A packaging plant that slits carton laminate needs a palletizing robot arm with a gripper. The reels leave the slitter standing on edge, and today two people tip them flat and stack them with a hoist. The work is slow and hurts backs. The plant runs three shifts, keeps its own fitters and pays for every repair. It wants few kinds of spare parts, and a crash into the end of a movement should cost it only small parts.

A reel is 1100 mm across and 300 mm wide, weighs about 255 kg and has a 152 mm core. Its outer face is printed and must not be clamped. The loose end of the web must not unwind on the way, and a reel must stay held if air or power fails. Pallets stand on both sides of the machine and trucks collect them, so the lanes have to stay open. The plant's other tools fit an ISO 9409-1-200-6-M12 mount, which this machine must share.

The maker is a machine builder with a general machining and sheet shop. It can cut gear teeth but not grind them, and it has no budget for permanent casting dies. It plans 200 machines a year.

| Target | Value |
|---|---|
| Load at the tool mount, gripper included | 500 kg |
| Row of pallets, between outer reel centres, 1.5 m to either side | 7 m |
| Stack on a 150 mm pallet | four reels, lying flat |
| Speed along the row | 1.5 m/s |
| Turning speed of the arm | 70°/s, full circle without a dead sector |
| Length of fixed machinery on the floor | 6.5 m at most |
| Mass without reel | 6 t at most |
| Supply | 400 V three-phase, 13 kVA; air at 6 bar |
| Hall | 5 to 40 °C, paper dust |
| Price without cabinet and fence | about €160,000 |

The designer's answer:

**Covering a 7 m row**

1. **The arm travels on a floor track.** A fixed arm in the middle of the row would need √(3.5² + 1.5²) = 3.8 m of reach. Overhead rails would carry 3.5 t of arm, load and carriage on columns standing in the truck lanes. A floor track leaves the lanes open.

2. **Six axes.** A four-axis palletizer keeps its hand level by linkage and cannot tip a reel from its edge onto its face.

3. **Proportions.** The reel's far face is 480 mm from the tool flange, and the flange 290 mm from the wrist centre. The wrist therefore works from 150 + 770 = 920 mm above the floor to 2170 mm, which clears a full stack by 50 mm. The shoulder goes midway, at 1545 mm. With 500 mm of offset, a 1300 mm link arm and a 1025 mm forearm, the reach at either height is 2.74 m.

4. **Three track sections of 1.8 m.** They give 3.3 m of working travel and a row of 3.3 + 2√(2.74² − 1.5²) = 7.9 m. Two sections give only 6.1 m, and four exceed the floor length.

**Holding 500 kg at arm's length**

5. **A gas-and-oil counterbalance.** Stretched level, the load hangs 2.95 m from the shoulder: 14.5 kN m. With the arm's own estimated weight the shoulder holds 28.6 kN m, over twice what one drive gives. A dead weight 0.9 m behind would need 1.9 t and break the mass limit. A cylinder with 80 bore and 40 rod, at about 185 bar, pulls 70 kN on a 237 mm lever and takes off 16.5 kN m.

6. **Two motor sizes for seven axes.** One 10 kW servo motor serves track, swing, shoulder and elbow; one 3 kW motor serves the wrist. The plant stocks two spares. Cycloidal reducers with built-in main bearings are bought: 64 N m × 257 × 0.8 = 13.2 kN m.

| Axis | Needed | Rated / peak |
|---|---|---|
| Track | 3450 kg to 1.5 m/s in 0.54 s, rotor aside | 9.6 / 19 kN |
| Swing | about 10,000 kg m², stopped in 0.4 s at peak | 13 / 32 kN m |
| Shoulder | 28.6 − 16.5 = 12.1 kN m stretched level; about 12.5 with the link arm 20° below level and the forearm level | 13 / 32 |
| Elbow | 11.1 kN m | 12 / 30 |
| Roll, bend | about 3.2 kN m | 3.7 / 9.3 |
| Hand | 0.8 kN m to stop a 500 kg reel in 0.2 s | 1.6 / 4 |

The swing bearing sees about 35 kN m of tilt at rest and is rated for 45. A peak shoulder stop brings over 32 + 16.5 = 48.5, so it must be softened, or a higher short-time rating confirmed. On the track, 35 kN m in the worst direction, plus weight, puts about 45 kN on one guide block, rated for 140.

7. **Wrist motors behind the elbow.** Three 24 kg motors at the wrist would add about 1.1 kN m at the elbow and exceed its 12. Behind it they help to balance the forearm. They drive three concentric shafts of 60, 40 and 20 mm. The outer one turns the roll reducer; the other two go on through bevel gears and a spur train in each fork cheek.

8. **Iron near the floor, aluminium far out.** Base, column and link arm are ductile iron. Forearm and fork cheeks are A356, because the elbow lifts them. Wrist housing and tilting body stay iron.

9. **Spur gears hobbed in tempered 42CrMo4.** They run at up to 19 m/s, so hardened teeth would have to be ground outside after the quench, against the price aim. Tempered teeth are finished by the hob.

**Ends of travel that cost little**

10. **Crush tubes.** On swing, shoulder and elbow a post with a polyurethane sleeve meets a mild-steel tube on one M6 screw. A 4 mm wall folding at 175 kN over 54 mm takes 9.4 kJ; the swing brings about 8.6. The elbow's 2.5 mm wall takes 4.3 kJ against 3.9. Both hold only with the drive off: at its rated 13 kN m the swing adds 13 × 54 / 322 = 2.2 kJ, too much, so the cabinet's range watch must cut the drives before contact, or the tubes must grow. The wrist has only two 20 mm rubber buffers on the bend and nothing on roll and hand; it needs proper end stops.

11. **A trailing stop ring.** A fixed lug would leave a dead sector. The ring turns with the column's post until it meets a pin, which allows ±185°.

12. **Track buffers.** 3500 kg at 1.5 m/s brings 3.9 kJ, and the motor's rotor about 1 more. A 5.65 kJ hydraulic absorber at each end takes both. A drive that still pushes would add 1.4 over the 150 mm stroke at rated thrust and 2.9 at its peak of 19 kN, which is too much, so a switch stops the drives 100 mm before a buffer.

**Gripping only the core**

13. **Springs grip, air releases.** A 12 kN spring cylinder pushes a 7° wedge that spreads three toothed jaws from 147 to 156 mm. At friction 0.15 they press with 12 / tan(7° + 8.5°) = 43 kN, about 41 after guide losses. At 0.3 on card that holds 12 kN along the core, against 4.9. Air at 6 bar leaves 6.4 kN over the springs for release. A sheet shoe over the rim, drawn 8 mm clear and set closer by its slots, is to keep the web's end down.

**Cables, oil and dust**

14. An energy chain feeds a connector box on the base. The harness loops in a channel inside a two-piece skirt, rises through a slot in the turntable, and follows the link arm to the elbow. One board on the column reads all seven resolvers. The drives share one 600 V link, so a braking axis feeds the others.

15. The wrist's gear rooms turn every way up, so they are shut, with lip seals and a third of air. Against paper dust the ball bearings are sealed and the counterbalance's rod has a wiper.

**Making, at 200 a year**

- Sand casting, then milling and jig drilling: base, turntable, column, tail, link arm, forearm, wrist, gear case, drive bracket. Draft and machining stock are in the shapes. Column, turntable and tail are separate castings, pinned and bolted.
- Laser cutting, folding and rolling: skirts, covers, brackets, panels, end stops. Plasma cutting: carriage plate and stop ring.
- Sawn box section and flat bar, welded: track bed. Rail seats are milled after welding.
- Turning and grinding: shafts, pins, posts, most counterbalance and gripper parts.
- Hobbing: spur gears and track pinion; only the pinion is case hardened.
- Bought: motors, reducers, bevel gears, rails, rack, bearings, seals, accumulators, air parts.

**Assembly and service**

1. Level and anchor the bed; fit rails, rack and covers.
2. Fit carriage, end stops, the track drive on its mesh shims and the energy chain.
3. Join base, swing reducer and column on a stand; bolt them to the carriage.
4. Fit the shoulder drive, link arm and counterbalance.
5. Build forearm and wrist on the bench; bolt them to the link arm.
6. Charge the counterbalance, lay the harness, fill oil, zero the axes and add the gripper.

In service every motor unbolts by itself, once its axis is propped and, for the wrist's three, the gear case is drained. The skirt opens without lifting the arm.

**Check against the brief**

- Load 500 kg: not shown yet. At rest and at 20 °C the torque suffices on every axis by the estimated weights, but the elbow keeps only about 7% in hand and the shoulder, with the link arm 20° below level, about 4%, which heavier castings could use up, so they must be weighed. The tilt ratings of the elbow's and wrist's reducers are still to be confirmed.
- Row: met, 7.9 m at the lowest and highest reel. Four-high stack: met, its 1350 mm cleared by 50.
- Speeds: met by gearing at 3000 rpm, 1.5 m/s and 70°/s. Full circle: met, ±185°.
- Floor length: met, 5.88 m over the buffers.
- Mass: met, 4.9 t estimated; heavier castings could bring 5.3 t.
- Tool mount: met, six M12 on a 200 mm circle.
- 13 kVA, and release of the grip on 6 bar air: to be tested on the real cycle. The track alone peaks at 9.6 × 1.5 = 14.4 kW, so run-ups must be softened unless the supply bears short peaks.
- Reel held without air or power: met in principle, as the valves vent without power and the springs grip; grip on real cores, and the shoe's hold on the web's end, to be tested.
- Crash energy: hand sums on the arm with the drives off, to be tested; none yet for the wrist. On the track, missed if the switch fails and the drive pushes on at full speed: at peak thrust 3.9 + 1 + 2.9 = 7.8 kJ against 5.65. Each end needs a larger absorber of the same stroke, for at least 8.3 kJ, because 0.4 t of heavier castings would add 0.45; the end stops then have to be worked out for the higher force.
- 5 to 40 °C and paper dust: to be tested. At 5 °C the gas pulls about 5% less, and the shoulder then holds about 12.9 of its 13 kN m stretched level; with the link arm 20° below level it needs about 13.2, so there the full load is missed. A gas charge about 3% higher gives back 0.4 kN m and brings this to 12.8, but with the link arm leaning fully back at 40 °C the shoulder's 11.7, nearly all of it the counterbalance's pull, grows to 11.7 × 1.07 × 1.03 = 12.9. Both are so near 13 that the arm's castings must be weighed before the full load counts as met from 5 to 40 °C. A quick return in the cold may dip the counterbalance to about 123 bar; its switch stops the robot under 110.
- Price: not costed, which must be done before release. Sand castings, tempered gears and two motor sizes serve it.

Weak spots still open: tempered teeth wear sooner than ground ones, and their life in three shifts has to be worked out. The track drive's bracket flexes, and by estimate lifts the pinion 0.15 mm at rated thrust. At peak the 165 MPa in one inside corner becomes 327, above the iron's yield of 320, so that corner needs a larger radius or a thicker wall. The last: the drive cheek's bolted joint holds 10.6 kN m by friction against about 10 at peak with the load level; a peak stop with the hand turned sideways is to be tested. So thin a margin won't do for a joint that the reel hangs from: a diamond-coated friction shim must go between cheek and housing, which at least doubles the grip, and how the gear room stays oil-tight there has to be worked out.

I have yet to put the shim, the larger absorbers, the higher charge, the stronger bracket and the wrist's end stops into the model that follows. All five must be in before I release it.

design.py (build123d, millimetres) builds the pieces and their assembly, and ends with product, the parts list, where each made piece names the folder of its shop programs. Its other words: bodies: what moves as one, the first standing still; joins: how the copies of a body hold; joints: a tree, each at 0 in the pose drawn; stops: copies that meet at the end of a range; loops: pins that close a linkage; couples: gears, screws, belts and cables; followers: pushed along until they touch; cables: drawn only; order: each copy with the way it comes from, and how far; show: about six seconds of the product at work; stands: false if it is held, hung or bolted down; mounted: what a wall, door or bench holds; yearly: how many are made in a year; spec: the ratings, loads, sizes and flows of such a product; drives: what moves each axis; tools: tool points with their payload; tolerances: datums, sizes and fits that matter, by piece. Part 1 of 6:

FILE: design.py
"""Six-axis reel palletizing robot, 500 kg class, on a floor track, with a core gripper."""
import math
from bisect import bisect
from collections import defaultdict, namedtuple
from functools import cache
from itertools import accumulate

from build123d import *

# ---------------------------------------------------------------- axes and pose
FOOT_Z, SHOULDER_X, SHOULDER_Z = 500, 500, 1045
LINK_L, FOREARM_L, FOREARM_DROP, HAND_L = 1300, 1025, 55, 290
POSE = {"A1": -95, "A2": -112, "A3": 68, "A4": 0, "A5": 72, "A6": 20}  # A2 = -90 is upright, A3 = 0 is stretched
LIMITS = {"A1": (-185, 185), "A2": (-130, 20), "A3": (-94, 150), "A4": (-350, 350), "A5": (-118, 118), "A6": (-350, 350)}

# ---------------------------------------------------------------- shop standards
STOCK = 3  # on the machined faces of castings
DRAFT = math.tan(math.radians(2))
SLIP, PRESS, K5, N7 = 0.04, 0.02, 0.01, 0.015  # on the diameter of pilots, pressed seats, bearing journals and bearing bores
TIGHT, MILLED = 0.05, 0.12  # on the diameter of ground pins in bored holes, and of seats too large for the boring head
PIN_PLAY, SWORD_LAND, SWORD_THICK = 0.06, 0.125, 0.7  # off a locating pin's head; a flat-sided head's lands and thickness, as shares of its diameter
FIXTURE_HEAD, CLINCH_HOLE = (18, 8), 8.7
LEAD = 0.8  # lead-in chamfers
PITCH = {3: 0.5, 4: 0.7, 5: 0.8, 6: 1, 8: 1.25, 10: 1.5, 12: 1.75, 14: 2, 16: 2, 20: 2.5, 24: 3}
CLEAR = {3: 3.2, 4: 4.5, 5: 5.5, 6: 6.6, 8: 9, 10: 11, 12: 13.5, 14: 15.5, 16: 17.5, 20: 22, 24: 26}
HEAD = {3: (5.5, 2.5), 4: (7, 3), 5: (8.5, 4), 6: (10, 5), 8: (13, 6), 10: (16, 8), 12: (18, 10), 14: (21, 12), 16: (24, 14), 20: (30, 17)}  # ISO 4762: across, key
WASHERS = {8: (8.4, 16, 1.6), 16: (17, 30, 3)}  # ISO 7089, 300 HV
KEYS = {20: (6, 6, 3.5), 32: (10, 8, 5), 38: (10, 8, 5), 40: (8, 7, 4), 60: (8, 7, 4)}  # DIN 6885 by shaft: wide, high, sunk; the tubes' walls take the 8 x 7
KEY_L, SIDE_KEY_L, COUPLING_KEY_L, P9 = 25, 28, 20, 0.03  # a shaft's keyway is P9 under its key
Clip = namedtuple("Clip", "groove thick slot lug back hole gap")  # DIN 471
CLIPS = {20: Clip(19, 1.2, 1.3, 4, 2.6, 2, 3.6), 40: Clip(37.5, 1.75, 1.85, 6, 4.4, 2.5, 5.6),
         50: Clip(47, 2, 2.15, 6.9, 5.1, 2.5, 6.3), 55: Clip(52, 2, 2.15, 7.2, 5.4, 2.5, 6.3), 60: Clip(57, 2, 2.15, 7.4, 5.8, 2.5, 6.3)}
BEARINGS = {"6005": (25, 47, 12), "6008": (40, 68, 15), "6016": (80, 125, 22), "6204": (20, 47, 14), "6804": (20, 32, 7), "6808": (40, 52, 7), "6912": (60, 85, 13),
            "22211": (55, 100, 31)}

# ---------------------------------------------------------------- bought drives
Motor = namedtuple("Motor", "side length flange spigot pcd screw shaft shaft_l key_z")
BIG_MOTOR = Motor(192, 380, 16, 180, 215, 12, 38, 80, 42)  # IEC 60072 flange F215
SMALL_MOTOR = Motor(155, 380, 14, 130, 165, 10, 32, 58, 39)  # IEC 60072 flange F165
Reducer = namedtuple("Reducer", "flange_d flange body_d spigot case_l out_d out_z case_pcd case_n case_m case_screw out_pcd out_n out_m web out_screw disc race")
MAIN = Reducer(520, 40, 440, 50, 100, 370, 112, 480, 16, 16, 70, 300, 12, 20, 35, 65, 28, 34)
ELBOW = Reducer(400, 32, 330, 54, 85, 280, 95, 366, 16, 16, 60, 225, 16, 16, 30, 55, 28, 20)
WRIST = Reducer(280, 20, 230, 25, 60, 190, 70, 256, 12, 10, 40, 150, 12, 12, 20, 40, 14, 13)
HAND = Reducer(230, 16, 186, 20, 52, 156, 60, 208, 12, 8, 35, 96, 8, 12, 16, 35, 12, 11)
MAIN_RATIO, WRIST_RATIO, HAND_RATIO, TRACK_RATIO = 257, 129, 150, 28
THROW = 1.5  # of a reducer's crankshafts
PILOT = 8  # depth of the recess that centres a reducer's output
MAIN_GAP = 225  # from a main reducer's seat to its motor's
END_PLAY = 2  # between a shaft's end and the floor of its socket
MOTOR_SOCKET = BIG_MOTOR.shaft_l - 8 + END_PLAY

# ---------------------------------------------------------------- zeroing gauges
# Each cartridge's feeler runs through its seat, and stands over a notch on the next link when the axis is at its zero.
ZERO = {"A2": -90, "A3": 90}  # the other axes are zeroed at 0
FEELER_D, FEELER_L, FEELER_GAP = 4, 24, 2
GAUGE_REACH = FEELER_L + FEELER_GAP
HOLDER_D, HOLDER_H, HOLDER_SHANK, HOLDER_EYE, HOLDER_SEAT = 22, 26, (10, 15), 15, 7  # the eye's height, and its seat's distance from the holder's axis
HOLDER_OFF = GAUGE_REACH - HOLDER_SEAT
GAUGE_TURNS = {"A1": 224, "A2": 218, "A3": 152, "A4": 45, "A5": 135, "A6": 270}  # round each axis
ZERO_POST_D, ZERO_POST_R, ZERO_POST_TOP = 30, 455, 492  # beside the skirt's seam, so that both halves pass it

# ---------------------------------------------------------------- track and carriage
TRACK_START, SECTION_L, SECTIONS, RAIL_Y = -1700, 1800, 3, 380
TRACK_END = TRACK_START + SECTIONS * SECTION_L
FOOT_PLATE, ANCHOR_Y = (200, 300, 20), 110
BEAM_W, BEAM_H, BEAM_WALL = 180, 260, 10
TIE_W, TIE_WALL, TIE_X, TIE_Z = 160, 6, (-600, 600), 150
SEAT_W, SEAT_H, RAIL_EDGE, RACK_LEDGE = 130, 50, (10, 5), 6  # a milled edge aligns the rail, and a milled ledge carries the rack
BED_Z = FOOT_PLATE[2] + BEAM_H + SEAT_H
RAIL_W, RAIL_H, RAIL_PITCH, RAIL_SINK = 53, 44, 120, 20  # size 55 profile rail
BLOCK, BLOCK_HOLES, BLOCK_X = (200, 100, 70), (95, 75), (-330, 480)
DECK_W, DECK_T, DECK_SCREW_Y, DECK_PITCH = 680, 5, 328, 540
FISH_PLATE, FISH_HOLES, FISH_DROP = (240, 100, 12), (140, 60), 55
END_T, END_TOP, END_BUFFER = 25, 530, (335, 470)  # the buffer meets the carriage on its closed side
END_SCREWS = [(side * RAIL_Y + y, BED_Z - SEAT_H / 2) for side in (-1, 1) for y in (-35, 35)]
Absorber = namedtuple("Absorber", "d behind flange flange_t holes collar stroke")
TRACK_BUFFER = Absorber(64, 240, 90, 16, 70, 25, 150)
BUFFER_REACH = TRACK_BUFFER.collar + TRACK_BUFFER.stroke + 15
TROUGH_L, TROUGH_W, TROUGH_WALLS, TROUGH_T, TROUGH_Z, TROUGH_SCREW_Z = SECTION_L / 2, 320, (95, 250), 2, 50, 120
RACK_M, RACK_TEETH, RACK_W, RACK_H, RACK_START, RACK_PITCH_Z, RACK_SCREW_Z = 5, 252, 49, 50, -430, 340, 311
SIDE_PITCH, FLAG_T, FLAG_TOP = 200, 8, 440  # rack and flags are screwed to the rail seats' sides
RACK_SCREW_X = range(-300, 3501, SIDE_PITCH)
RACK_BACKLASH, SHIM = 0.04, (84, 138)  # off each tooth of rack and pinion; two shims, ground to suit, set the mesh
PINION_TEETH, PINION_W, PINION_BORE, PINION_PCD, PINION_SCREWS = 54, 45, 50, 80, 10
DRIVE_X, DRIVE_Y, DRIVE_Z = 790, -404, RACK_PITCH_Z + RACK_M * PINION_TEETH / 2
GEARBOX_L, GEARBOX_PILOT, GEARBOX_PCD, GEARBOX_FLANGE, GEARBOX_OUT = 330, 140, 168, 18, 37
BRACKET_T, BRACKET_R, BRACKET_TOP, BRACKET_FOOT, BRACKET_SPAN = 32, 98, 130, (90, 144, 40), 326  # a wall for the gearbox on two feet
BRACKET_SCREWS, BRACKET_SETBACK, BRACKET_SINK, BRACKET_DOWEL = (46, 60), 58, 6, (16, 50)  # four M16 round a pin in each foot, so far behind the wall; one pin is flat-sided
GUARD_T, GUARD_W, GUARD_SCREWS = 3, 310, [(-70, 102), (70, 102)]
CARRIAGE_H, CARRIAGE_X0, CARRIAGE_X1, CARRIAGE_Y = 100, -490, 980, 520
CARRIAGE_PLAN = [(CARRIAGE_X0, -CARRIAGE_Y), (540, -CARRIAGE_Y), (600, -570), (1000, -570), (1000, -270), (CARRIAGE_X1, -190),
                 (CARRIAGE_X1, 370), (640, 400), (540, CARRIAGE_Y), (CARRIAGE_X0, CARRIAGE_Y)]
DRIVE_WINDOW = [(150, -498), (150, -436), (118, -436), (118, 312)]  # half of it, from the drive's axis; closed all round the pinion
CARRIAGE_T, FOOT_SINK, CARRIAGE_HOLE, BLOCK_PAD = 50, 2, 620, (150, 110, 54)  # the seats of foot, shims and pads are milled FOOT_SINK deep
BLOCK_SINK, TOW_SCREWS, TOW_T = 15, [(-460, 370), (-460, 470)], 8
TOW_PLAN = [(CARRIAGE_X0 + 2, 345), (-420, 345), (-420, 715), (-526, 715), (-526, 428), (CARRIAGE_X0 + 2, 395)]  # it overhangs only outboard of the buffer and the end stop
TRAVEL = (TRACK_START + BUFFER_REACH - CARRIAGE_X0, TRACK_END - BUFFER_REACH - CARRIAGE_X1)  # buffer to buffer; the controller keeps 120 inside
CHAIN_W, CHAIN_H, CHAIN_SIDE, CHAIN_BAR, CHAIN_LINKS, CHAIN_RUN = 180, 50, 12, 7, 10, 9  # energy chain, with so many links in its bend and its upper run
CHAIN_FIXED_X, CHAIN_TOW_X, CHAIN_SCREWS = 1560, -510, [(74, -65), (74, 65)]  # the pivots of its end links, and their screws from there

# ---------------------------------------------------------------- base
FOOT_D, FOOT_T, FOOT_PCD, FOOT_PINS = 1020, 45, 950, [(0, -475), (0, 475)]
FOOT_PIN = (20, 60)  # one pin is flat-sided
SKIRT_D, SKIRT_T, SKIRT_TOP, SKIRT_SEAM, RING_TOP = 860, 3, 488, -145, 125
CLAMP_PLATE, CLAMP_Z, CLAMP_ANGLES, CLAMP_HOLE = (13, 54, 4), 98, (28, 58, 152), 3.5  # degrees wide, high, thick; angles from a half's edge
SEAM_Z, NOTCH_ANGLE, NOTCH_Z = 380, 28, (150, 330)
SWING_SEAT = 480
BASE_DECK = SWING_SEAT - MAIN.out_z + PILOT
LOOP_FLOOR, LOOP_DRUM, LOOP_ARC, LOOP_PCD = (670, 850, 3), (344, 2, 232), (-100, 225), 836  # the harness's channel: bore, outside, thick; radius, thick, high; from, angle
BASE_PAD, EDGE_GRIP, EDGE_T = (158, 327, 200), 8, 2  # the harness's clamp: angle, radius, height; the guard round the skirt's window
BOX_X, BOX_W, BOX_H, BOX_T = -570, 280, 380, 4  # connector box
BOX_SCREWS, ACCESS_D = [(-484, y) for y in (-60, 0, 60)], 16
PORT_PLATE, PORT_SOCKETS, PORT_GLANDS = (240, 320, 4), [(-55, 55), (55, 55)], [(y, -90) for y in (-66, -22, 22, 66)]

# ---------------------------------------------------------------- end stops of the arm
# On A1, A2 and A3 a post with a polyurethane sleeve meets a steel tube on a lug. The tube bears a run at jog speed; in a crash it folds, and is replaced.
# A wall of 4 folds at 175 kN and takes 9.4 kJ in its stroke. At 70 degrees a second, with 500 kg at full reach and the rotors, A1 brings 8.6 kJ, and A2 8.0 with
# what gravity adds on the way. On A3 a wall of 2.5 folds at 80 kN and takes 4.3 kJ, against 3.9.
STOP_D, STOP_DEPTH, STOP_COLLAR, STOP_TOP, STOP_BOSS, BUFFER_D, BUFFER_TOP = 50, 60, 4, 56, 96, 64, 50
CRUSH_D, CRUSH_L, CRUSH_CAP, CRUSH_SINK, CRUSH_STROKE, CRUSH_Z = 40, 104, 14, 7, 54, 32
CRUSH_WALLS = {"Crush tube": 4, "Elbow crush tube": 2.5}
LUG_W, LUG_TIP, LUG_ROOT, WRIST_BUFFER = 70, 26, 75, (20, 10, 6, 10)
SWING_STOP_R, SHOULDER_STOP_R, SHOULDER_STOP_ANGLE, ELBOW_STOP_R = 322, 335, 152, 275
DRAG_BORE, DRAG_D, DRAG_T, DRAG_SINK, DRAG_SECTOR = 448, 490, 50, 8, (286, 30)  # A1's lug is on a ring, which trails until its sector (radius, half angle) meets a pin
DRAG_PIN, DRAG_PIN_R, DRAG_PIN_DEPTH = (40, 100), 268, 68
KEEPER_R, KEEPER_TURNS, KEEPER_SHANK, KEEPER_D, KEEPER_HEAD = 255, (85, 180, 275), (12, 20), 16, (34, 3)  # three pressed pins, whose heads keep the ring down

# ---------------------------------------------------------------- column
COLUMN_ROWS = [(-520, 690, 1070, -255, 130, (4, 2.5), 0), (-200, 590, 1085, -320, 132, (4, 2.8), 0), (0, 565, 1150, -364, 132, (4, 2.9), 0),
               (250, 610, 1280, -340, 118, (4, 2.8), 0), (804, 741, 1349, -275, 110, (4, 2.6), 0)]
COLUMN_ENDS, COLUMN_WALL, TAIL_SHELL = dict(start=(240, "dome"), end=(304, "dome")), 14, 26
PLATE_D, PLATE_Z, WELL_D = 940, 500, 370
DRUM_D, DRUM_Z, TAIL_JOINT, TAIL_D, TAIL_WALL, TAIL_PILOT, TAIL_PCD = 600, 520, (-302, 55, 880), 480, 28, 180, 236  # turntable and tail are cast apart from the column
TAIL_GRIP, TAIL_SPIGOT, TAIL_ACCESS, DRUM_PIN_R = 26, 16, (28, 186), 275  # the tail's screws go in from behind, through holes in its dome
TAIL_DOWEL = (20, 40)  # pressed into the column; the heads slide into the tail
SEAM_Y, SHOULDER_D, RECESS_D = -125, 580, 300
SLOT_W, SLOT_PATH, SLOT_SCREWS = 76, [(-500, -120), (-368, -120), (-300, -243)], [(-440, -55), (-412, -190)]  # cable slot
TAIL, BALANCER_Y, PIN_FACE, PIN_D, PIN_DEPTH = (-400, 930), -455, -415, 70, 70  # counterbalance pivot
PIN_FLANGE, PIN_FLANGE_T, PIN_PCD, PIN_SCREWS, PIN_SINK = 118, 17, 94, 8, 10
BOARD_PAD, HARNESS_PAD = (-205, -138, 890), (60, -300, 640)

# ---------------------------------------------------------------- link arm
LINK_PARTING, LINK_WALL = 330, 16
LINK_ROWS = [(-308, -308, 308, 185, 392, 3.2, LINK_PARTING), (300, -305, 262, 195, 440, 3.2, LINK_PARTING), (600, -255, 180, 240, 478, 3.2, LINK_PARTING),
             (950, -200, 160, 262, 450, 3.2, LINK_PARTING), (1548, -248, 248, 245, 405, 3.2, LINK_PARTING)]
ELBOW_Y, ELBOW_D, SEAM_GAP = -170, 464, 5
LINK_WINDOWS, WINDOW_D, LINK_PADS, LINK_PAD_Y = [(450, 0), (920, -20)], 130, [(320, 0), (1040, -20)], -462  # core prints and cable ways
CRANK_R = 245  # the counterbalance is at dead centre with the link arm upright
CRANK_ANGLE = math.degrees(math.atan2(TAIL[1] - SHOULDER_Z, TAIL[0] - SHOULDER_X)) - 90

# ---------------------------------------------------------------- counterbalance, along its axis from the pivot
BARREL_D, BORE_D, ROD_D, BARREL_Z = 100, 80, 40, (80, 517)  # the piston stays clear of both ends, from dead centre to the end of a crush tube's stroke
CAP_D, ROD_THREAD, ROD_L, EYE_NECK, EYE_W, EYE_R, EYE_BEARING = 140, 30, 449, 88, 40, 66, "22211"
CAP_SOCKET, CAP_END, CAP_BORE, CAP_BORE_END, CAP_GROOVE = 120, 116, 95, 90, (90, 83, 87)  # the cap is screwed over the barrel, whose end bears on its floor
BARREL_THREAD, CAP_THREAD = (96, 120), (93, CAP_END)  # M100 x 2: from, to
PISTON_L, PISTON_SEAL, PISTON_GUIDES = 40, (65, 13.8, 26.2), [(77, 3.4, 9), (77, 31, 36.6)]  # grooves: floor, from, to
HEAD_BLOCK, HEAD_SOCKET, BOTTLE_X, BOTTLE = (340, 120, 60), 10, 138, (168, 310)
SEAL_D, SEAL_Z, GLAND_D, GLAND_Z, GLAND_PCD, WIPER_Z = 50, (16, 24), 98, 50, 80, 55  # the rod seal's room, and the gland that closes it from outside
YOKE_T, YOKE_Z, YOKE_GAP, YOKE_EAR, YOKE_SCREW_X = 15, 290, 6, 28, 238  # the clamp that steadies both accumulators on the barrel

# ---------------------------------------------------------------- forearm; x counts from the elbow
REAR_X, NOSE_X, PAD_Y, FOREARM_WALL, ELBOW_WALL = -250, 545, 165, 22, 58
FOREARM_ROWS = [(REAR_X - 2 * STOCK, -328, 218, -147, 147, 2.4, 0), (0, -295, 228, -158, 152, 2.8, 0), (200, -245, 170, -156, 150, 2.6, 0),
                (400, -207, 99, -148, 148, 2.1, 0), (NOSE_X + 2 * STOCK, -202, 92, -147, 147, 2, 0)]
PANEL_SCREWS, BOOM_SCREWS, ANCHOR_SCREWS = [(270, -20), (270, -110), (340, -65)], [(150, 72), (215, 45), (-150, 110)], [(-200, -180), (-20, -190), (-200, -30)]
MOTOR_PITCH, CASE_DEPTH, CASE_FLOOR, SPACER_L = 168, 74, 18, 80  # the three wrist motors stand in a row
CASE_SCREWS, CASE_PINS = [(s * x, y) for s in (-1, 1) for x, y in ((130, 0), (101, 120), (101, -120))], [(116, 60), (-116, -60)]
CASE_PIN = (12, 30)  # one pin is flat-sided
GEAR_M, GEAR_W, BACKLASH, PINION_Z, WHEEL_Z, IDLER_Z = 3, 18, 0.08, 40, 72, 60  # spur stages
# They run in oil at up to 19 m/s, with 410 MPa on the flanks at rated torque and 630 at peak. In place of hardened and ground teeth
# they are finish-hobbed in tempered steel (750 MPa), which no quench warps afterwards
PINION_X, PINION_L, WHEEL_L = -304, 46, 28
ROLL_TUBE, BEND_TUBE, INNER_SHAFT = (60, 44, -284, 540), (40, 24, -320, 669), (20, 0, -344, 699)  # outside, bore, from, to
ROLL_KEYS, BEND_KEYS, INNER_KEYS = (-264, 512), (-298, 649), (-332, 684)
STEADY, STEADY_DEPTH = (20.03, 25, 25), 250  # a bush in the middle tube cuts the inner shaft's span to 748: it whirls above 4350 rpm, and runs to 3000
# Lip seals shut the gaps between the three shafts at both ends, and each cross shaft's bore: no oil passes from one gear room to the next
BEND_SEAL, HAND_SEAL, CROSS_SEAL, SEAL_SEAT = (40, 47, 4), (20, 28, 4), (25, 42, 7), 5
BOOM_T, HOLDERS = 8, [(392, 275, -18), (-248, 428, 8)]  # hose holders: x, z, slope
BOOM_PLAN = [(125, 55), (215, 15), (400, 70), (450, 350), (385, 365), (300, 275), (60, 290), (-205, 395), (-225, 510), (-290, 500), (-270, 345), (-175, 300),
             (-175, 85), (-125, 85), (-125, 290), (40, 230), (125, 170)]
ANCHOR_PLAN = [(-188, -391), (-132, -391), (60, -250), (60, -145), (-145, -145), (-145, 40), (-290, 40), (-290, -280)]
ARM_BOX, ANCHOR_CLAMP, BOOM_TAB = (240, 165), (-160, -315), (215, 150)
HOSE_D, HARNESS_D, HOSE_LIFT, CLAMP_SPAN = 64, 48, 50, 116
PANEL_T, PANEL_Y, PANEL_BEND_X = 5, 280, 385
PANEL_PLAN = [(405, -235), (640, -335), (900, -235), (930, -30), (670, 15), (405, -5)]
VALVES, REGULATOR, IO_BLOCK = [(770, -130), (712, -215)], (865, -85), (540, -140)
ENCLOSURE, ENCLOSURE_WALL, BOARD, BOARD_HOLES, ENCLOSURE_HOLES = (200, 140, 76), 6, (140, 116, 1.6), (130, 106), (156, 60)
BUS_SOCKET, RESOLVER_SOCKETS = (-46, -49), [(x, 49) for x in (-45, -15, 15, 45)] + [(x, -49) for x in (45, 15, -15)]  # on the board

# ---------------------------------------------------------------- wrist; x counts from its centre, a cheek's z outward from the middle
APEX_X, HOUSING_FRONT, HOUSING_ROOM, LID_D, LID_PILOT, LID_T, LID_PCD = -300, -212, 184, 222, 190, 6, 208
HOUSING_SEAT = NOSE_X + WRIST.out_z - FOREARM_L
HOUSING_ROWS = [(HOUSING_SEAT - PILOT - 2 * STOCK, -134, 134, -132, 132, 3.1, 0), (-365, -139, 139, -135, 135, 3.4, 0), (HOUSING_FRONT + 2 * STOCK, -141, 141, -135, 135, 3.4, 0)]
CHEEK_IN, CHEEK_FLOOR, CHEEK_BOSS, CHEEK_RIM, CHEEK_R, CHEEK_TAIL_R, CHEEK_WALL = 122, 146, 182, 200, 162, 128, 20
CHEEK_PCD, SIDE_BORE, BEND_SEAT, GASKET_T, COVER_FLANGE, COVER_H = 176, 132, 140, 1, 9, 29
CHEEK_DOWEL = (16, 30)  # pressed into the housing; the heads slide into the cheeks
SIDE_GEAR_L, IDLER_SEAT, CARTRIDGE_D, CARTRIDGE_IN, CARTRIDGE_PCD = 34, 192, 62, 92, 82
Mitre = namedtuple("Mitre", "module teeth face bore front back hub nose dish")  # front and back count from the apex
BIG_MITRE, SMALL_MITRE, MITRE_BACKLASH = Mitre(4, 30, 22, 40, 62, 90, 70, 49, 60), Mitre(3, 22, 13, 20, 26, 56, 42, 27, 34), 0.2
BARREL_R, TILT_OPEN, TILT_ROOM, HAND_SEAT, TRUNNION_D, TRUNNION_PCD, HAND_BEARING_X = 126, 96, 180, 200, 248, 216, 100
TILT_ROWS = [(40, -112, 112, -70, 70, 2.8, 0), (112, -114, 114, -74, 74, 2.6, 0), (168, -117, 117, -116, 116, 2.05, 0), (HAND_SEAT + 2 * STOCK, -118, 118, -117, 117, 2.05, 0)]
FLANGE_D, FLANGE_PCD, FLANGE_BORE = 250, 200, 125  # ISO 9409-1-200-6-M12

# ---------------------------------------------------------------- gripper; z counts from the tool flange
REEL_D, REEL_W, REEL_Z, CORE_D = 1100, 300, 180, 152
ADAPTER_D, ADAPTER_T, BACKING_T, POST_D, POST_PCD, POST_PAIR, SENSOR_AT = 460, 35, 20, 36, 340, 12, (-180, 0)  # the posts stand in pairs
CAM_D, CAM_L, CAM_END, CAM_WEB, CAM_SINK, WEDGE, RAMP_R = 110, 150, 390, 23, 17, 7, 21  # the sliding wedge: three T-slots fall toward the nose, to RAMP_R at its end
RAM_BORE, RAM_STROKE, RAM_OUT, RAM_SIDE, RAM_H, RAM_HOLES, RAM_ROD = 200, 40, 22, 220, 108, 175, 32  # RAM_OUT: the stroke that fills the core
SLEEVE_D, SLEEVE_SINK, SLEEVE_PCD, SLEEVE_SCREWS, SLOT_CORNER = 148, 5, 129, 12, 7
JAW_L, JAW_W, JAW_FOOT, JAW_ROOT, JAW_CORNER, JAW_PLAY, JAW_Z, JAW_TURNS = 160, 36, (46, 5), 0.5, 12, 0.2, REEL_Z + REEL_W / 2, (0, 120, 240)
FLUTE_D, FLUTE_DEPTH, FLUTE_PITCH, FLUTES = 6, 2, 6.5, 25  # the ridges between the flutes are a jaw's teeth
NOSE_H, NOSE_RIM, NOSE_PILOT = 38, 14, 3
HORN_R, HORN_L, HORN_W, HORN_SCREWS = 215, 72, 150, [(180, -45), (180, 45)]  # hose bracket
SHOE_W, SHOE_T, SHOE_LAP, SHOE_GAP, SHOE_SET, SHOE_SCREWS = 220, 6, 140, 8, 35, [(x, y) for x in (-45, 45) for y in (175, 205)]


# ---------------------------------------------------------------- places and patterns
X, Y, Z = Vector(1, 0, 0), Vector(0, 1, 0), Vector(0, 0, 1)
FLIP = Rot(180, 0, 0)
LOW = (Align.CENTER, Align.CENTER, Align.MIN)


def facing(way, x=0, y=0, z=0):
    """The frame of a face that looks that way. On faces that look to -y its x and y are x and z."""
    return Location(Plane((x, y, z), x_dir=Y if abs(way.X) > 0.9 else X, z_dir=way))


def up(z):
    return Pos(0, 0, z)


def turn(angle):
    return Rot(0, 0, angle)


def radial(angle, r, z):
    return turn(angle) * facing(X, r, 0, z)


def polar(r, angle):
    return r * math.cos(math.radians(angle)), r * math.sin(math.radians(angle))


def spots(frame, points):
    return [frame * Pos(*p) for p in points]


def ring(frame, pcd, count, start=None):
    """A bolt circle; unless told otherwise it straddles the x axis."""
    return spots(frame, [polar(pcd / 2, (180 / count if start is None else start) + 360 / count * k) for k in range(count)])


def corners(frame, wide, high):
    return spots(frame, [(x * wide / 2, y * high / 2) for x in (-1, 1) for y in (-1, 1)])


def row(frame, pitch, count):
    return spots(frame, [((k - (count - 1) / 2) * pitch, 0) for k in range(count)])


def sideways(way, y, points):
    return [facing(way, x, y, z) for x, z in points]


def lifted(places, z):
    return [at * up(z) for at in places]


# ---------------------------------------------------------------- features
Drilling = namedtuple("Drilling", "at d depth kind thread pitch", defaults=("drill", 0, 0))  # at: the mouth, z out of the metal
Seat = namedtuple("Seat", "at d cast rise keep fit", defaults=(0, 0, 0, False))  # a milled round: floor, across, cored hole, wall height, island, a fit
Flap = namedtuple("Flap", "at width angle sketch flaps", defaults=((),))  # a bent flange; at: on the edge, x outward


def plain(places, d, depth, kind="drill"):
    return [Drilling(at, d, depth, kind) for at in places]


def pilot_drill(d, kind, pitch):
    return round(d - {"tap": pitch, "ream": 0.5 if d > 13 else 0.2}.get(kind, 0), 1)


def clear(places, m, depth, sink=0):
    """Clearance holes, counterbored by sink."""
    return plain(places, CLEAR[m], depth + 2) + (plain(places, math.ceil(HEAD[m][0]) + 2, sink, "flat") if sink else [])


def tapped(places, m, grip, pitch=None):
    """Tapped holes for a screw that goes in by grip."""
    pitch = pitch or PITCH[m]
    return [Drilling(at, m, math.ceil(grip + 2 * pitch) + math.ceil(2.5 * pitch), "tap", math.ceil(grip + 2 * pitch), pitch) for at in places]


def fixture_holes(places, depth, head=FIXTURE_HEAD[0]):
    """Holes for the screws that hold a casting on the machine; their heads lie under the finished face."""
    return plain(places, 6.8, depth + 2) + plain(places, head, STOCK + FIXTURE_HEAD[1])


def cone_rise(small, large):
    return (large - small) / 2 / math.tan(math.radians(59))


def cone_port(at, m, grip, face, sunk=6):
    """A tapped hole under a cone seat that a drill's point leaves."""
    return plain([at * up(cone_rise(m, face) + sunk)], face, sunk, "cone") + tapped([at], m, grip)


def oil_ports(places, depth):
    return [h for at in places for h in cone_port(at, 8, 8, 13) + plain([at], 6, depth)]


def turned(*profile, fillets=()):
    """A revolve about Z through (diameter, z); fillets: (index, radius)."""
    with BuildPart() as part:
        with BuildSketch(Plane.XZ) as half:
            with BuildLine():
                Polyline(*[(d / 2, z) for d, z in profile], close=True)
            make_face()
            for k, radius in fillets:
                fillet(half.vertices().sort_by_distance((profile[k][0] / 2, profile[k][1], 0))[0], radius)
        revolve(axis=Axis.Z)
    return part.part


def rod(d, z0, z1, bore=0):
    return turned((bore, z0), (d, z0), (d, z1), (bore, z1))


def boss(d, height, top=STOCK):
    """A drafted boss under a face at z = 0, with its machining stock."""
    return turned((0, -height), (d + 4 * DRAFT * height, -height), (d, top), (0, top))


def stepped(steps, lead=LEAD, inside=False):
    """(diameter, z) along steps (diameter, from, to), with a chamfer on every outer corner."""
    way, points = -1 if inside else 1, []
    for k, (d, z0, z1) in enumerate(steps):
        for z, other, sign in ((z0, k - 1, 1), (z1, k + 1, -1)):
            drop = way * (d - steps[other][0]) / 2 if 0 <= other < len(steps) else 9
            c = min(lead, drop / 2, (z1 - z0) / 4) if d and drop > 0.5 else 0
            points += [(d - 2 * way * c, z), (d, z + sign * c)][::sign] if c else [(d, z)]
    return points


def lathe(outside, inside=None):
    """A turned piece from its outer and inner outline."""
    return turned(*outside, *(inside or [(0, outside[0][1]), (0, outside[-1][1])])[::-1])


@cache
def drill_body(d, depth, kind, thread, pitch):
    if kind == "flat":
        return rod(d, -depth, 0)
    core = pilot_drill(d, kind, pitch)
    sized = {"ream": [(d, -depth)], "tap": [(d, -thread), (core, -thread)]}.get(kind, [])
    return turned((0, 0), (d, 0), *sized, (core, -depth), (0, -depth - cone_rise(0, core)))


def cut_holes(holes):
    for flat in (True, False):
        if tools := [h.at * drill_body(*h[1:]) for h in holes if (h.kind == "flat") == flat]:
            add(tools, mode=Mode.SUBTRACT)


def cut_seats(seats):
    for s in seats:
        top = s.rise + STOCK + 2
        mouth = [(s.d, s.rise - LEAD), (s.d + 2 * LEAD, s.rise), (s.d + 2 * LEAD, top)] if s.fit else [(s.d, top)]
        add(s.at * turned((s.keep, 0), (s.d, 0), *mouth, (s.keep, top)), mode=Mode.SUBTRACT)


def case_circle(frame, r):
    return ring(frame, r.case_pcd, r.case_n)


def output_circle(frame, r):
    return ring(frame, r.out_pcd, r.out_n)


def case_holes(seat, r):
    return tapped(case_circle(seat, r), r.case_m, r.case_screw - r.flange)


def output_holes(seat, r):
    return clear(output_circle(seat * up(r.out_z + r.web), r), r.out_m, r.web)


def register(floor, d, cast, rise, play=MILLED):
    """A bore that centres a spigot of that diameter: milled, or with no play of its own, honed to H7."""
    return Seat(floor, d + play, cast, rise, fit=True)


def spigot_seat(seat, r, play=MILLED):
    return register(seat * up(-r.spigot - 3), r.body_d, r.body_d - 30, r.spigot + 3, play)


def pilot_seat(seat, r, cast=0):
    return register(seat * up(r.out_z) * FLIP, r.out_d, cast, PILOT)


def post_seat(face, cast=0):
    return Seat(face * up(-STOP_DEPTH - 2), STOP_D, cast, STOP_DEPTH + 2, fit=True)


def lug_flank(r, side, slope=0):
    """The seat of a crush tube on a lug that stands on +x. It looks at the post's place at half stroke."""
    aim = math.asin((CRUSH_L + (BUFFER_D - CRUSH_STROKE) / 2) / 2 / r)
    return turn(side * math.degrees(math.asin(LUG_W / 2 / r))) * Pos(r, 0) * turn(side * math.degrees(aim)) * facing(Y * side - Z * slope)


def lug_angle(r):
    """The angle between a lug and the post when its tube meets the sleeve."""
    seat = Plane(lug_flank(r, 1))
    reach = seat.origin.dot(seat.z_dir) + CRUSH_L + BUFFER_D / 2 + DRAFT * CRUSH_D / 2
    return math.degrees(math.atan2(seat.z_dir.Y, seat.z_dir.X) - math.acos(reach / r))


def lug_plan(r, tip=LUG_TIP, grown=0):
    ends = [(lug_flank(r, side) * Pos(x, 0, grown)).position for side in (-1, 1) for x in (-LUG_ROOT, tip + grown)[::-side]]
    return outline([(p.X, p.Y) for p in ends], 4)


def clamp_screws(at):
    return row(at * turn(90), CLAMP_SPAN, 2)


def earth_hole(at):
    return tapped([at], 8, 10)


def zero_mark(at):
    """The notch that a cartridge's feeler drops into."""
    return plain([at], 5, 1)


def gauge_holes(at, sunk=6):
    seat, tap = cone_port(at, 8, 8, 13, sunk)
    return [seat, tap._replace(depth=FEELER_L)]


def holder_hole(at):
    return plain([at], HOLDER_SHANK[0], HOLDER_SHANK[1] + 1, "ream")


def motor_holes(face, m, grip=19):
    return tapped(ring(face, m.pcd, 4), m.screw, grip)


def key_place(d, z):
    """The floor of a shaft's keyway; x runs along the shaft."""
    return Location(Plane((d / 2 - KEYS[d][2], 0, z), x_dir=Z, z_dir=X))


def make_key(d, length=KEY_L, under=0):
    with BuildPart() as key:
        with BuildSketch():
            SlotOverall(length, KEYS[d][0] - under)
        extrude(amount=KEYS[d][1])
    return key.part


def hub_keyway_top(d):
    return d / 2 + KEYS[d][1] - KEYS[d][2] + 0.3


def cut_hub_keyway(d, z0, z1):
    with Locations((hub_keyway_top(d) / 2, 0, z0)):
        Box(hub_keyway_top(d), KEYS[d][0], z1 - z0, align=LOW, mode=Mode.SUBTRACT)


def clip_groove(d, z, way):
    """(floor, from, to) of the groove for a circlip that bears on a face at z and lies that way from it."""
    return (CLIPS[d].groove, *sorted((z, z + way * CLIPS[d].slot)))


Shaft = namedtuple("Shaft", "outside inside grooves keys holes", defaults=(None, (), (), ()))


def shaft(s):
    """A turned piece with its grooves, keyways and drillings."""
    with BuildPart() as part:
        add(lathe(s.outside, s.inside))
        for floor, z0, z1 in s.grooves:
            add(rod(max(d for d, z in s.outside) + 2, z0, z1, floor), mode=Mode.SUBTRACT)
        for d, z, length in s.keys:
            add(key_place(d, z) * make_key(d, length, P9), mode=Mode.SUBTRACT)
        cut_holes(s.holes)
    return part.part


def outline(points, radius=0, holes=(), sharp=()):
    """A flat outline with round corners (but those in sharp) and holes (x, y, diameter)."""
    with BuildSketch() as flat:
        with BuildLine():
            Polyline(*points, close=True)
        make_face()
        if radius:
            fillet([v for v in flat.vertices() if all(math.dist((v.X, v.Y), points[k]) > 0.01 for k in sharp)], radius)
        for x, y, d in holes:
            with Locations((x, y)):
                Circle(d / 2, mode=Mode.SUBTRACT)
    return flat.sketch


def oblong(x0, x1, y0, y1):
    return [(x0, y0), (x1, y0), (x1, y1), (x0, y1)]


def centred(wide, high):
    return oblong(-wide / 2, wide / 2, -high / 2, high / 2)


def tab(length, width, radius=0, holes=()):
    return outline(oblong(0, length, -width / 2, width / 2), radius, holes, sharp=(0, 3))


def bend_radius(t):
    return t if t < 3 else 1.5 * t


def bend_centre(t, flap):
    return t + bend_radius(t) if flap.angle > 0 else -bend_radius(t)


def flap_frame(t, flap):
    return flap.at * up(bend_centre(t, flap)) * Rot(0, -flap.angle, 0) * up(-bend_centre(t, flap))


def folded(t, sketch, flaps=()):
    """Sheet of thickness t on z = 0, with its flanges bent up (or down, by a negative angle)."""
    with BuildPart() as sheet:
        extrude(sketch, amount=t, dir=Z)
        for f in flaps:
            edge = Face(Wire.make_polygon([(0, y, z) for y, z in oblong(-f.width / 2, f.width / 2, 0, t)]))
            add(f.at * Solid.revolve(edge, abs(f.angle), Axis((0, 0, bend_centre(t, f)), (0, -f.angle, 0))))
            add(flap_frame(t, f) * folded(t, f.sketch, f.flaps))
    return sheet.part


def setback(t):
    return t + bend_radius(t)


def hull(*circles):
    """The outline round circles (x, radius) that stand in a row."""
    with BuildSketch() as flat:
        for x, r in circles:
            with Locations((x, 0)):
                Circle(r)
        for (x0, r0), (x1, r1) in zip(circles, circles[1:]):
            c = (r0 - r1) / (x1 - x0)
            s = math.sqrt(1 - c * c)
            Polygon((x0 + r0 * c, -r0 * s), (x1 + r1 * c, -r1 * s), (x1 + r1 * c, r1 * s), (x0 + r0 * c, r0 * s), align=None)
    return flat.sketch


def drafted(sketch, z0, z1, edge=0):
    """A sketch at z0 drawn to z1 with draft, and rounded there."""
    with BuildPart() as part:
        extrude(up(z0) * sketch, amount=abs(z1 - z0), dir=Z * (z1 - z0))
        sides = [f for f in part.faces() if abs(f.normal_at().Z) < 0.5]
        draft(sides, Plane((0, 0, z0), z_dir=Z * (z1 - z0)), math.degrees(math.atan(DRAFT)))
        if edge:
            fillet(part.faces().sort_by(Axis.Z)[-1 if z1 > z0 else 0].edges(), edge)
    return part.part


def end_draft(x0, x1, half):
    """What stays of a casting that parts at y = 0, between machined end faces with their stock and draft."""
    rise = 0.55 * DRAFT * 500
    x0, x1 = x0 - STOCK + 1 - rise * half / 500, x1 + STOCK - 1 + rise * half / 500
    return Solid.extrude(up(-500) * outline([(x0, 0), (x0 + rise, -500), (x1 - rise, -500), (x1, 0), (x1 - rise, 500), (x0 + rise, 500)]).face(), Z * 1000)


def cored(skin, *rooms):
    with BuildPart() as casting:
        add(skin)
        for room in rooms:
            add(room, mode=Mode.SUBTRACT)
    return casting.part


def flank(module, teeth, radii, backlash):
    """Half the angle of an involute tooth at each radius, in radians."""
    pitch = module * teeth / 2
    base = pitch * math.cos(math.radians(20))
    involute = lambda r: math.tan(a := math.acos(min(base / r, 1))) - a
    return [(math.pi * module / 2 - backlash) / 2 / pitch + involute(pitch) - involute(r) for r in radii]


def cut_teeth(module, teeth, z0, z1, backlash=BACKLASH):
    """Involute teeth on a turned blank; a tooth stands on +x."""
    pitch = module * teeth / 2
    radii = [pitch - 1.25 * module, pitch - 0.2 * module, pitch + module + 0.2]
    half = [math.degrees(a) for a in flank(module, teeth, radii, backlash)]
    near, far = [[polar(r, a + way * h) for r, h in zip(radii, half)] for a, way in ((0, 1), (360 / teeth, -1))]
    with BuildSketch() as gap:
        with BuildLine():
            ThreePointArc(*near)
            Line(near[2], far[2])
            ThreePointArc(*far[::-1])
            Line(far[0], near[0])
        make_face()
    one = Solid.extrude(up(z0) * gap.face(), Z * (z1 - z0))
    add([turn(360 / teeth * k) * one for k in range(teeth)], mode=Mode.SUBTRACT)


def tip_d(teeth, module=GEAR_M):
    return module * (teeth + 2)


# ---------------------------------------------------------------- lofted bodies
def section(x, y0, y1, z0, z1, n, mid, slope):
    """The outline across X at x: y0 to y1 wide at height mid, z0 to z1 high; n says how full its upper and lower halves are, slope is their draft."""
    y, half, edges = (y0 + y1) / 2, (y1 - y0) / 2, []
    for high, power in zip((z1 - mid, z0 - mid), n):
        lean = min(slope * abs(high), 0.6 * half)
        turns = [k * math.pi / 400 for k in range(401)]
        rise = [abs(math.sin(t)) ** (2 / power) if 0 < k < 400 else 0 for k, t in enumerate(turns)]
        fine = [complex(y + (half - lean * r) * math.copysign(abs(math.cos(t)) ** (2 / power), math.cos(t)), mid + high * r) for t, r in zip(turns, rise)]
        run = [0, *accumulate(abs(b - a) for a, b in zip(fine, fine[1:]))]
        spots = [(bisect(run, s := run[-1] * k / 12) - 1, s) for k in range(1, 12)]
        points = [fine[0], *(fine[i] + (fine[i + 1] - fine[i]) * ((s - run[i]) / (run[i + 1] - run[i])) for i, s in spots), fine[-1]]
        ways = [Vector(0, -lean, way * high).normalized() * (run[-1] / 12) for way in (1, -1)]
        edges.append(Edge.make_spline([Vector(x, p.real, p.imag) for p in points], ways, parameters=list(range(13)), scale=False))
    return Wire(edges)


def rounded(row, depth, how):
    """Rows that close an end over depth: as a "dome", or as a barrel about "z"."""
    x, y0, y1, z0, z1, n, mid = row
    y, out = (y0 + y1) / 2, []
    for f in (0.06, 0.12, 0.2, 0.3, 0.4, 0.5, 0.6, 0.7, 0.8, 0.87, 0.93, 0.97, 0.99, 1):
        fz = f if how == "dome" else 1 - (1 - f) ** 4 * 1.3
        out.append((x + depth * (1 - math.sqrt(1 - f * f)), y + (y0 - y) * f, y + (y1 - y) * f, mid + (z0 - mid) * fz, mid + (z1 - mid) * fz, n, mid))
    return out


def even(rows):
    """Rows at even steps, on curves that pass through the given ones and never overshoot them."""
    flat = [(*r[:5], *(r[5] if isinstance(r[5], tuple) else (r[5], r[5])), r[6]) for r in rows]
    steps = [math.hypot(b[0] - a[0], max(abs(v - u) for u, v in zip(a[1:5], b[1:5]))) for a, b in zip(flat, flat[1:])]
    rates = [[(v - u) / h for u, v in zip(a, b)] for a, b, h in zip(flat, flat[1:], steps)]
    slopes = [rates[0], *([2 * p * q / (p + q) if p * q > 0 else 0 for p, q in zip(a, b)] for a, b in zip(rates, rates[1:])), rates[-1]]
    out, count = [], min(max(round(sum(steps) / 20), 12), 40)
    for i in range(count):
        s, k = i * sum(steps) / (count - 1), 0
        while k < len(steps) - 1 and s > steps[k]:
            s, k = s - steps[k], k + 1
        t, h = s / steps[k], steps[k]
        r = [(1 + 2 * t) * (1 - t) ** 2 * a + t * (1 - t) ** 2 * h * p + t * t * (3 - 2 * t) * b + t * t * (t - 1) * h * q for a, b, p, q in zip(flat[k], flat[k + 1], slopes[k], slopes[k + 1])]
        out.append((*r[:5], (r[5], r[6]), r[7]))
    return out


def faceted(sections, count=20):
    """A solid of flat facets through the sections."""
    rings = [[half.position_at(k / count) for half in s.order_edges() for k in range(count)] for s in sections]
    sides = [t for a, b in zip(rings, rings[1:]) for k in range(2 * count) for t in ((a[k - 1], a[k], b[k]), (a[k - 1], b[k], b[k - 1]))]
    return Solid(Shell([Face(Wire.make_polygon(points)) for points in (rings[0], *sides, rings[-1])]))


def body(rows, wall=0, start=None, end=None, through=Solid.make_loft):
    """A smooth solid along X through rows (x, bottom, top, left, right, fullness, parting); left, right and parting count along -Y. With wall: the room inside."""
    if wall:
        near = lambda k: (rows[max(k - 1, 0)], rows[min(k + 1, len(rows) - 1)])
        slope = lambda a, b, i: (b[i] - a[i]) / (b[0] - a[0])
        rows = [(r[0], *(r[i] + wall * math.hypot(1, slope(*near(k), i)) * (1 if i % 2 else -1) for i in range(1, 5)), *r[5:]) for k, r in enumerate(rows)]
    for way, how in ((1, start), (-1, end)):
        first, rest = (rows[0], rows[1:]) if way > 0 else (rows[-1], rows[-2::-1])
        first = (first[0] + way * wall, *first[1:])
        rows = ((rounded(first, way * (how[0] - wall), how[1]) if how else [first]) + rest)[::way]
    rows = even(rows)
    pairs = [(rows[max(k - 1, 0)], rows[min(k + 1, len(rows) - 1)]) for k in range(len(rows))]
    steep = [min(math.hypot(1, max(abs(b[1] - a[1]), abs(b[2] - a[2])) / (b[0] - a[0])), 4) for a, b in pairs]
    return through([Plane.XZ * section(*r, DRAFT * s) for r, s in zip(rows, steep)])


# ---------------------------------------------------------------- track
def box_tube(wide, high, wall, length):
    with BuildPart() as tube:
        with BuildSketch(Plane.YZ):
            RectangleRounded(wide, high, 2 * wall)
            RectangleRounded(wide - 2 * wall, high - 2 * wall, wall, mode=Mode.SUBTRACT)
        extrude(amount=length / 2, both=True)
    return tube.part


BEAM_Z = FOOT_PLATE[2] + BEAM_H / 2
TIE_L = 2 * RAIL_Y - BEAM_W
BEAM_HOLES = (tapped(corners(facing(Y, 0, BEAM_W / 2, FISH_DROP), SECTION_L - FISH_HOLES[0], FISH_HOLES[1]), 10, BEAM_WALL)
              + tapped(row(facing(Y, 0, BEAM_W / 2, TROUGH_SCREW_Z - BEAM_Z), TROUGH_L / 2, 4), 8, BEAM_WALL))
TIE_HOLES = plain([up(-TIE_W / 2) * FLIP], 8, TIE_WALL + 2)  # vent
LEDGE_Z = RACK_PITCH_Z + RACK_M - RACK_H - BED_Z
BED_EARTH = Pos(60 - SECTION_L / 2, 46) * turn(90)
SEAT_HOLES = (tapped(row(Pos(), RAIL_PITCH, SECTION_L // RAIL_PITCH), 14, 21) + earth_hole(BED_EARTH)
              + tapped(row(Pos(0, DECK_SCREW_Y - RAIL_Y), DECK_PITCH, 4), 6, 11)
              + tapped(row(facing(Y, 0, SEAT_W / 2 - RACK_LEDGE, RACK_SCREW_Z - BED_Z), SIDE_PITCH, SECTION_L // SIDE_PITCH - 1), 12, 21)
              + tapped([facing(X * s, s * SECTION_L / 2, y - RAIL_Y, z - BED_Z) for s in (-1, 1) for y, z in END_SCREWS[2:]], 16, 25))


def make_track_beam():
    with BuildPart() as beam:
        add(box_tube(BEAM_W, BEAM_H, BEAM_WALL, SECTION_L))
        cut_holes(BEAM_HOLES)
    return beam.part


def make_cross_tie():
    with BuildPart() as tie:
        add(box_tube(TIE_W, TIE_W, TIE_WALL, TIE_L))
        cut_holes(TIE_HOLES)
    return tie.part


def make_rail_seat():
    with BuildPart() as seat:
        side, edge, (wide, high) = SEAT_W / 2, RAIL_W / 2, RAIL_EDGE
        extrude(Plane.YZ * outline([(-side, -SEAT_H), (side, -SEAT_H), (side, LEDGE_Z), (side - RACK_LEDGE, LEDGE_Z), (side - RACK_LEDGE, 0),
                                    (edge + wide, 0), (edge + wide, high), (edge, high), (edge, 0), (-side, 0)]), amount=SECTION_L / 2, both=True)
        cut_holes(SEAT_HOLES)
    return seat.part


def track_foot_sheet():
    return FOOT_PLATE[2], outline(centred(*FOOT_PLATE[:2]), 15, [(x, ANCHOR_Y, 24) for x in (-55, 55)])


def make_track_foot():
    return folded(*track_foot_sheet())


def joint_plate_sheet():
    return FISH_PLATE[2], outline(centred(*FISH_PLATE[:2]), 12, [(x, y, CLEAR[10]) for x, y in centred(*FISH_HOLES)])


def make_joint_plate():
    return folded(*joint_plate_sheet())


def track_cover_sheet():
    holes = [(k * DECK_PITCH, s * DECK_SCREW_Y, 7) for k in (-1.5, -0.5, 0.5, 1.5) for s in (-1, 1)]
    return DECK_T, outline(centred(SECTION_L - 4, DECK_W), 5, holes)


def make_track_cover():
    return folded(*track_cover_sheet())


END_HOLES = tapped(corners(Pos(*END_BUFFER, END_T), TRACK_BUFFER.holes, TRACK_BUFFER.holes), 10, END_T) + clear(spots(up(END_T), END_SCREWS), 16, END_T)


def end_stop_sheet():
    half = [(RAIL_Y + BEAM_W / 2, FOOT_PLATE[2]), (RAIL_Y + BEAM_W / 2, END_TOP - 80), (RAIL_Y + 20, END_TOP)]
    return END_T, outline(half + [(-y, z) for y, z in half[::-1]], 20, [(*END_BUFFER, TRACK_BUFFER.d + 1)]) - outline(oblong(-170, 170, 80, 250), 40)


def make_end_stop():
    with BuildPart() as stop:
        add(folded(*end_stop_sheet()))
        cut_holes(END_HOLES)
    return stop.part


def reference_flag_sheet():
    half, low, top = SIDE_PITCH / 2, BED_Z + LEDGE_Z - RACK_SCREW_Z, FLAG_TOP - RACK_SCREW_Z
    return FLAG_T, outline([(-half - 25, low), (half + 25, low), (half + 25, 25), (-30, 45), (-30, top), (-290, top), (-290, top - 40)], 8, [(x, 0, CLEAR[12]) for x in (-half, half)])


def make_reference_flag():
    return folded(*reference_flag_sheet())


def cable_trough_sheet():
    back, length = setback(TROUGH_T), TROUGH_L - 4
    holes = [(TROUGH_SCREW_Z - TROUGH_Z - back, k * TROUGH_L / 4, CLEAR[8]) for k in (-1, 1)]
    walls = [Flap(turn(a) * Pos(TROUGH_W / 2 - back, 0), length, 90, tab(high - back, length, 5, h)) for a, high, h in zip((-90, 90), TROUGH_WALLS, (holes, ()))]
    return TROUGH_T, outline(centred(length, TROUGH_W - 2 * back)), walls


TROUGH_HOLES = plain(spots(Pos((CHAIN_FIXED_X - TRACK_START) % TROUGH_L - TROUGH_L / 2, 0, TROUGH_T), CHAIN_SCREWS), CLINCH_HOLE, TROUGH_T + 2)  # for the chain's fixed end, else drains


def make_cable_trough():
    with BuildPart() as trough:
        add(folded(*cable_trough_sheet()))
        cut_holes(TROUGH_HOLES)
    return trough.part

# ---------------------------------------------------------------- carriage; the robot's foot stands on z = 0
BLOCK_PLACES = [(x, s * RAIL_Y) for s in (-1, 1) for x in BLOCK_X]
BLOCK_SCREWS = [at for p in BLOCK_PLACES for at in corners(Pos(*p), *BLOCK_HOLES)]
DRIVE_PINS = row(Pos(DRIVE_X, DRIVE_Y + BRACKET_SETBACK), BRACKET_SPAN, 2)
DRIVE_SCREWS = [at for pin in DRIVE_PINS for at in corners(pin, *BRACKET_SCREWS)]
DOWEL_SEAT = (BRACKET_DOWEL[1] - FOOT_SINK) // 2
FOOT_SEAT = Seat(Pos(), FOOT_D + 4, CARRIAGE_HOLE, FOOT_SINK)
SHIM_PLACES = row(Pos(DRIVE_X, DRIVE_Y - BRACKET_T + BRACKET_FOOT[1] / 2), BRACKET_SPAN, 2)
CARRIAGE_SEATS = [FOOT_SEAT, *[Seat(at, 180, rise=FOOT_SINK) for at in SHIM_PLACES], *[Seat(Pos(*p, BLOCK_PAD[2] - CARRIAGE_H) * FLIP, 192, rise=FOOT_SINK) for p in BLOCK_PLACES]]
CARRIAGE_HOLES = (tapped(ring(Pos(), FOOT_PCD, 8), 24, CARRIAGE_T) + plain(spots(Pos(), FOOT_PINS), 20, 32, "ream") + clear(lifted(BLOCK_SCREWS, FOOT_SINK), 12, CARRIAGE_T, BLOCK_SINK + FOOT_SINK)
                  + tapped(DRIVE_SCREWS, 16, 28) + plain(DRIVE_PINS, BRACKET_DOWEL[0], DOWEL_SEAT + 1, "ream") + tapped(spots(up(FOOT_SINK), TOW_SCREWS), 10, 19))
CARRIAGE_TOOLING = plain(spots(up(FOOT_SINK), [(x, s * y) for x, y in ((-450, 280), (590, 230)) for s in (-1, 1)]), 6.8, CARRIAGE_T + 2)  # fixture holes
PAD_HOLES = clear(corners(up(BLOCK_PAD[2]), *BLOCK_HOLES), 12, BLOCK_PAD[2])


def carriage_sheet():
    with BuildSketch() as plate:
        add(outline(CARRIAGE_PLAN, 16, [(0, 0, CARRIAGE_HOLE)]))
        add(Pos(DRIVE_X, 0) * outline(DRIVE_WINDOW + [(-x, y) for x, y in DRIVE_WINDOW[::-1]], 12), mode=Mode.SUBTRACT)
    return CARRIAGE_T, plate.sketch


def make_carriage():
    with BuildPart() as carriage:
        add(up(FOOT_SINK - CARRIAGE_T) * folded(*carriage_sheet()))
        cut_seats(CARRIAGE_SEATS)
        cut_holes(CARRIAGE_HOLES + CARRIAGE_TOOLING)
    return carriage.part


def make_block_pad():
    with BuildPart() as pad:
        Box(*BLOCK_PAD, align=LOW)
        cut_holes(PAD_HOLES)
    return pad.part


def mesh_shim_sheet():
    pin = SHIM_PLACES[0].inverse() * DRIVE_PINS[0]
    return FOOT_SINK, outline(centred(*SHIM), 5, [(at.position.X, at.position.Y, CLEAR[16]) for at in (pin, *corners(pin, *BRACKET_SCREWS))])


def make_mesh_shim():
    return folded(*mesh_shim_sheet())


SOLE_Y = FOOT_Z + FOOT_SINK - DRIVE_Z
BRACKET_FEET = row(facing(Y, 0, SOLE_Y, -BRACKET_SETBACK), BRACKET_SPAN, 2)
BRACKET_SEATS = [Seat(FLIP, 2 * BRACKET_R + 2, GEARBOX_PILOT - 12), register(up(BRACKET_T + 0.5) * FLIP, GEARBOX_PILOT, GEARBOX_PILOT - 12, BRACKET_T + 0.5)]
GEARBOX_HOLES = clear(ring(up(BRACKET_T), GEARBOX_PCD, 8), 8, BRACKET_T, BRACKET_T // 2)
BRACKET_HOLES = (clear([at for foot in lifted(BRACKET_FEET, BRACKET_FOOT[2] + BRACKET_SINK) for at in corners(foot, *BRACKET_SCREWS)], 16, BRACKET_FOOT[2] + BRACKET_SINK, BRACKET_SINK)
                 + plain([at * FLIP for at in BRACKET_FEET], BRACKET_DOWEL[0], DOWEL_SEAT + 2, "ream") + tapped([Pos(*p) * FLIP for p in GUARD_SCREWS], 6, 13) + GEARBOX_HOLES)


def drive_bracket_skin():
    """At the rated 9600 N the wall bears under 85 MPa (165 in one inside corner); the pinion lifts 0.15 one way and sinks 0.03, of 0.11 free, the other."""
    wide, long, thick = BRACKET_FOOT
    tip = (BRACKET_SPAN + wide) / 2 - 6
    half = [(BRACKET_R - 20, -45), (BRACKET_R + 14, SOLE_Y + 6), (tip, SOLE_Y + 6), (tip, SOLE_Y + thick), (tip - 50, BRACKET_TOP)]
    with BuildSketch() as wall:
        add(outline(half + [(-x, y) for x, y in half[::-1]], 8))
        Circle(BRACKET_R)
    with BuildPart() as skin:
        add(drafted(wall.sketch, BRACKET_T, 0))
        add(FLIP * boss(2 * BRACKET_R - 6, 1))
        for at in row(Pos(0, SOLE_Y), BRACKET_SPAN, 2):
            add(at * drafted(outline(oblong(-wide / 2, wide / 2, -STOCK - DRAFT * long, thick + BRACKET_SINK), 7), BRACKET_T, BRACKET_T - long))
        add(turned((0, -STOCK), (GEARBOX_PILOT - 7, -STOCK), (GEARBOX_PILOT - 9, BRACKET_T), (0, BRACKET_T)), mode=Mode.SUBTRACT)
    return skin.part


def make_drive_bracket():
    with BuildPart() as bracket:
        add(drive_bracket_skin())
        with Locations(*[at * FLIP for at in BRACKET_FEET]):
            Box(BRACKET_FOOT[0] + 4, 2 * BRACKET_FOOT[1], BRACKET_FOOT[2], align=LOW, mode=Mode.SUBTRACT)
        cut_seats(BRACKET_SEATS)
        cut_holes(BRACKET_HOLES)
    return bracket.part


GUARD_TOP, GUARD_DEPTH, OILER_Z = 152, 104, 60


def pinion_guard_sheet():
    back = setback(GUARD_T)
    front = Flap(Pos(GUARD_DEPTH - 2 * back, 0), GUARD_W, 90, tab(90, GUARD_W, 30))
    roof = outline(oblong(0, GUARD_DEPTH - 2 * back, -GUARD_W / 2, GUARD_W / 2))
    foot = outline(oblong(-GUARD_W / 2, GUARD_W / 2, 87, GUARD_TOP - back), 8, [(x, y, CLEAR[6]) for x, y in GUARD_SCREWS] + [(0, 0, 2 * BRACKET_R + 4)], sharp=(2, 3))
    return GUARD_T, foot, [Flap(Pos(0, GUARD_TOP - back) * turn(90), GUARD_W, 90, roof, [front])]


OILER = facing(Y, 0, GUARD_TOP, OILER_Z)
GUARD_HOLES = clear([OILER], 10, GUARD_T)


def make_pinion_guard():
    with BuildPart() as guard:
        add(folded(*pinion_guard_sheet()))
        cut_holes(GUARD_HOLES)
    return guard.part


TRACK_PINION = Shaft(stepped([(tip_d(PINION_TEETH, RACK_M), 0, PINION_W)]), stepped([(PINION_BORE, 0, 25), (200, 25, PINION_W)], inside=True),
                     holes=clear(ring(up(25), PINION_PCD, PINION_SCREWS), 12, 25))


def make_track_pinion():
    with BuildPart() as pinion:
        add(shaft(TRACK_PINION))
        cut_teeth(RACK_M, PINION_TEETH, 0, PINION_W, RACK_BACKLASH)
    return pinion.part


TROUGH_Y = RAIL_Y + (BEAM_W + TROUGH_W) / 2
SWITCH_AT = Pos(-510, RAIL_Y + (SEAT_W + FLAG_T) / 2 - RACK_LEDGE, TOW_T)
TOW_HOLES = tapped(spots(Pos(CHAIN_TOW_X, TROUGH_Y) * FLIP, CHAIN_SCREWS), 6, TOW_T) + tapped([SWITCH_AT], 18, TOW_T, 1)


def tow_arm_sheet():
    return TOW_T, outline(TOW_PLAN, 12, [(x, y, CLEAR[10]) for x, y in TOW_SCREWS])
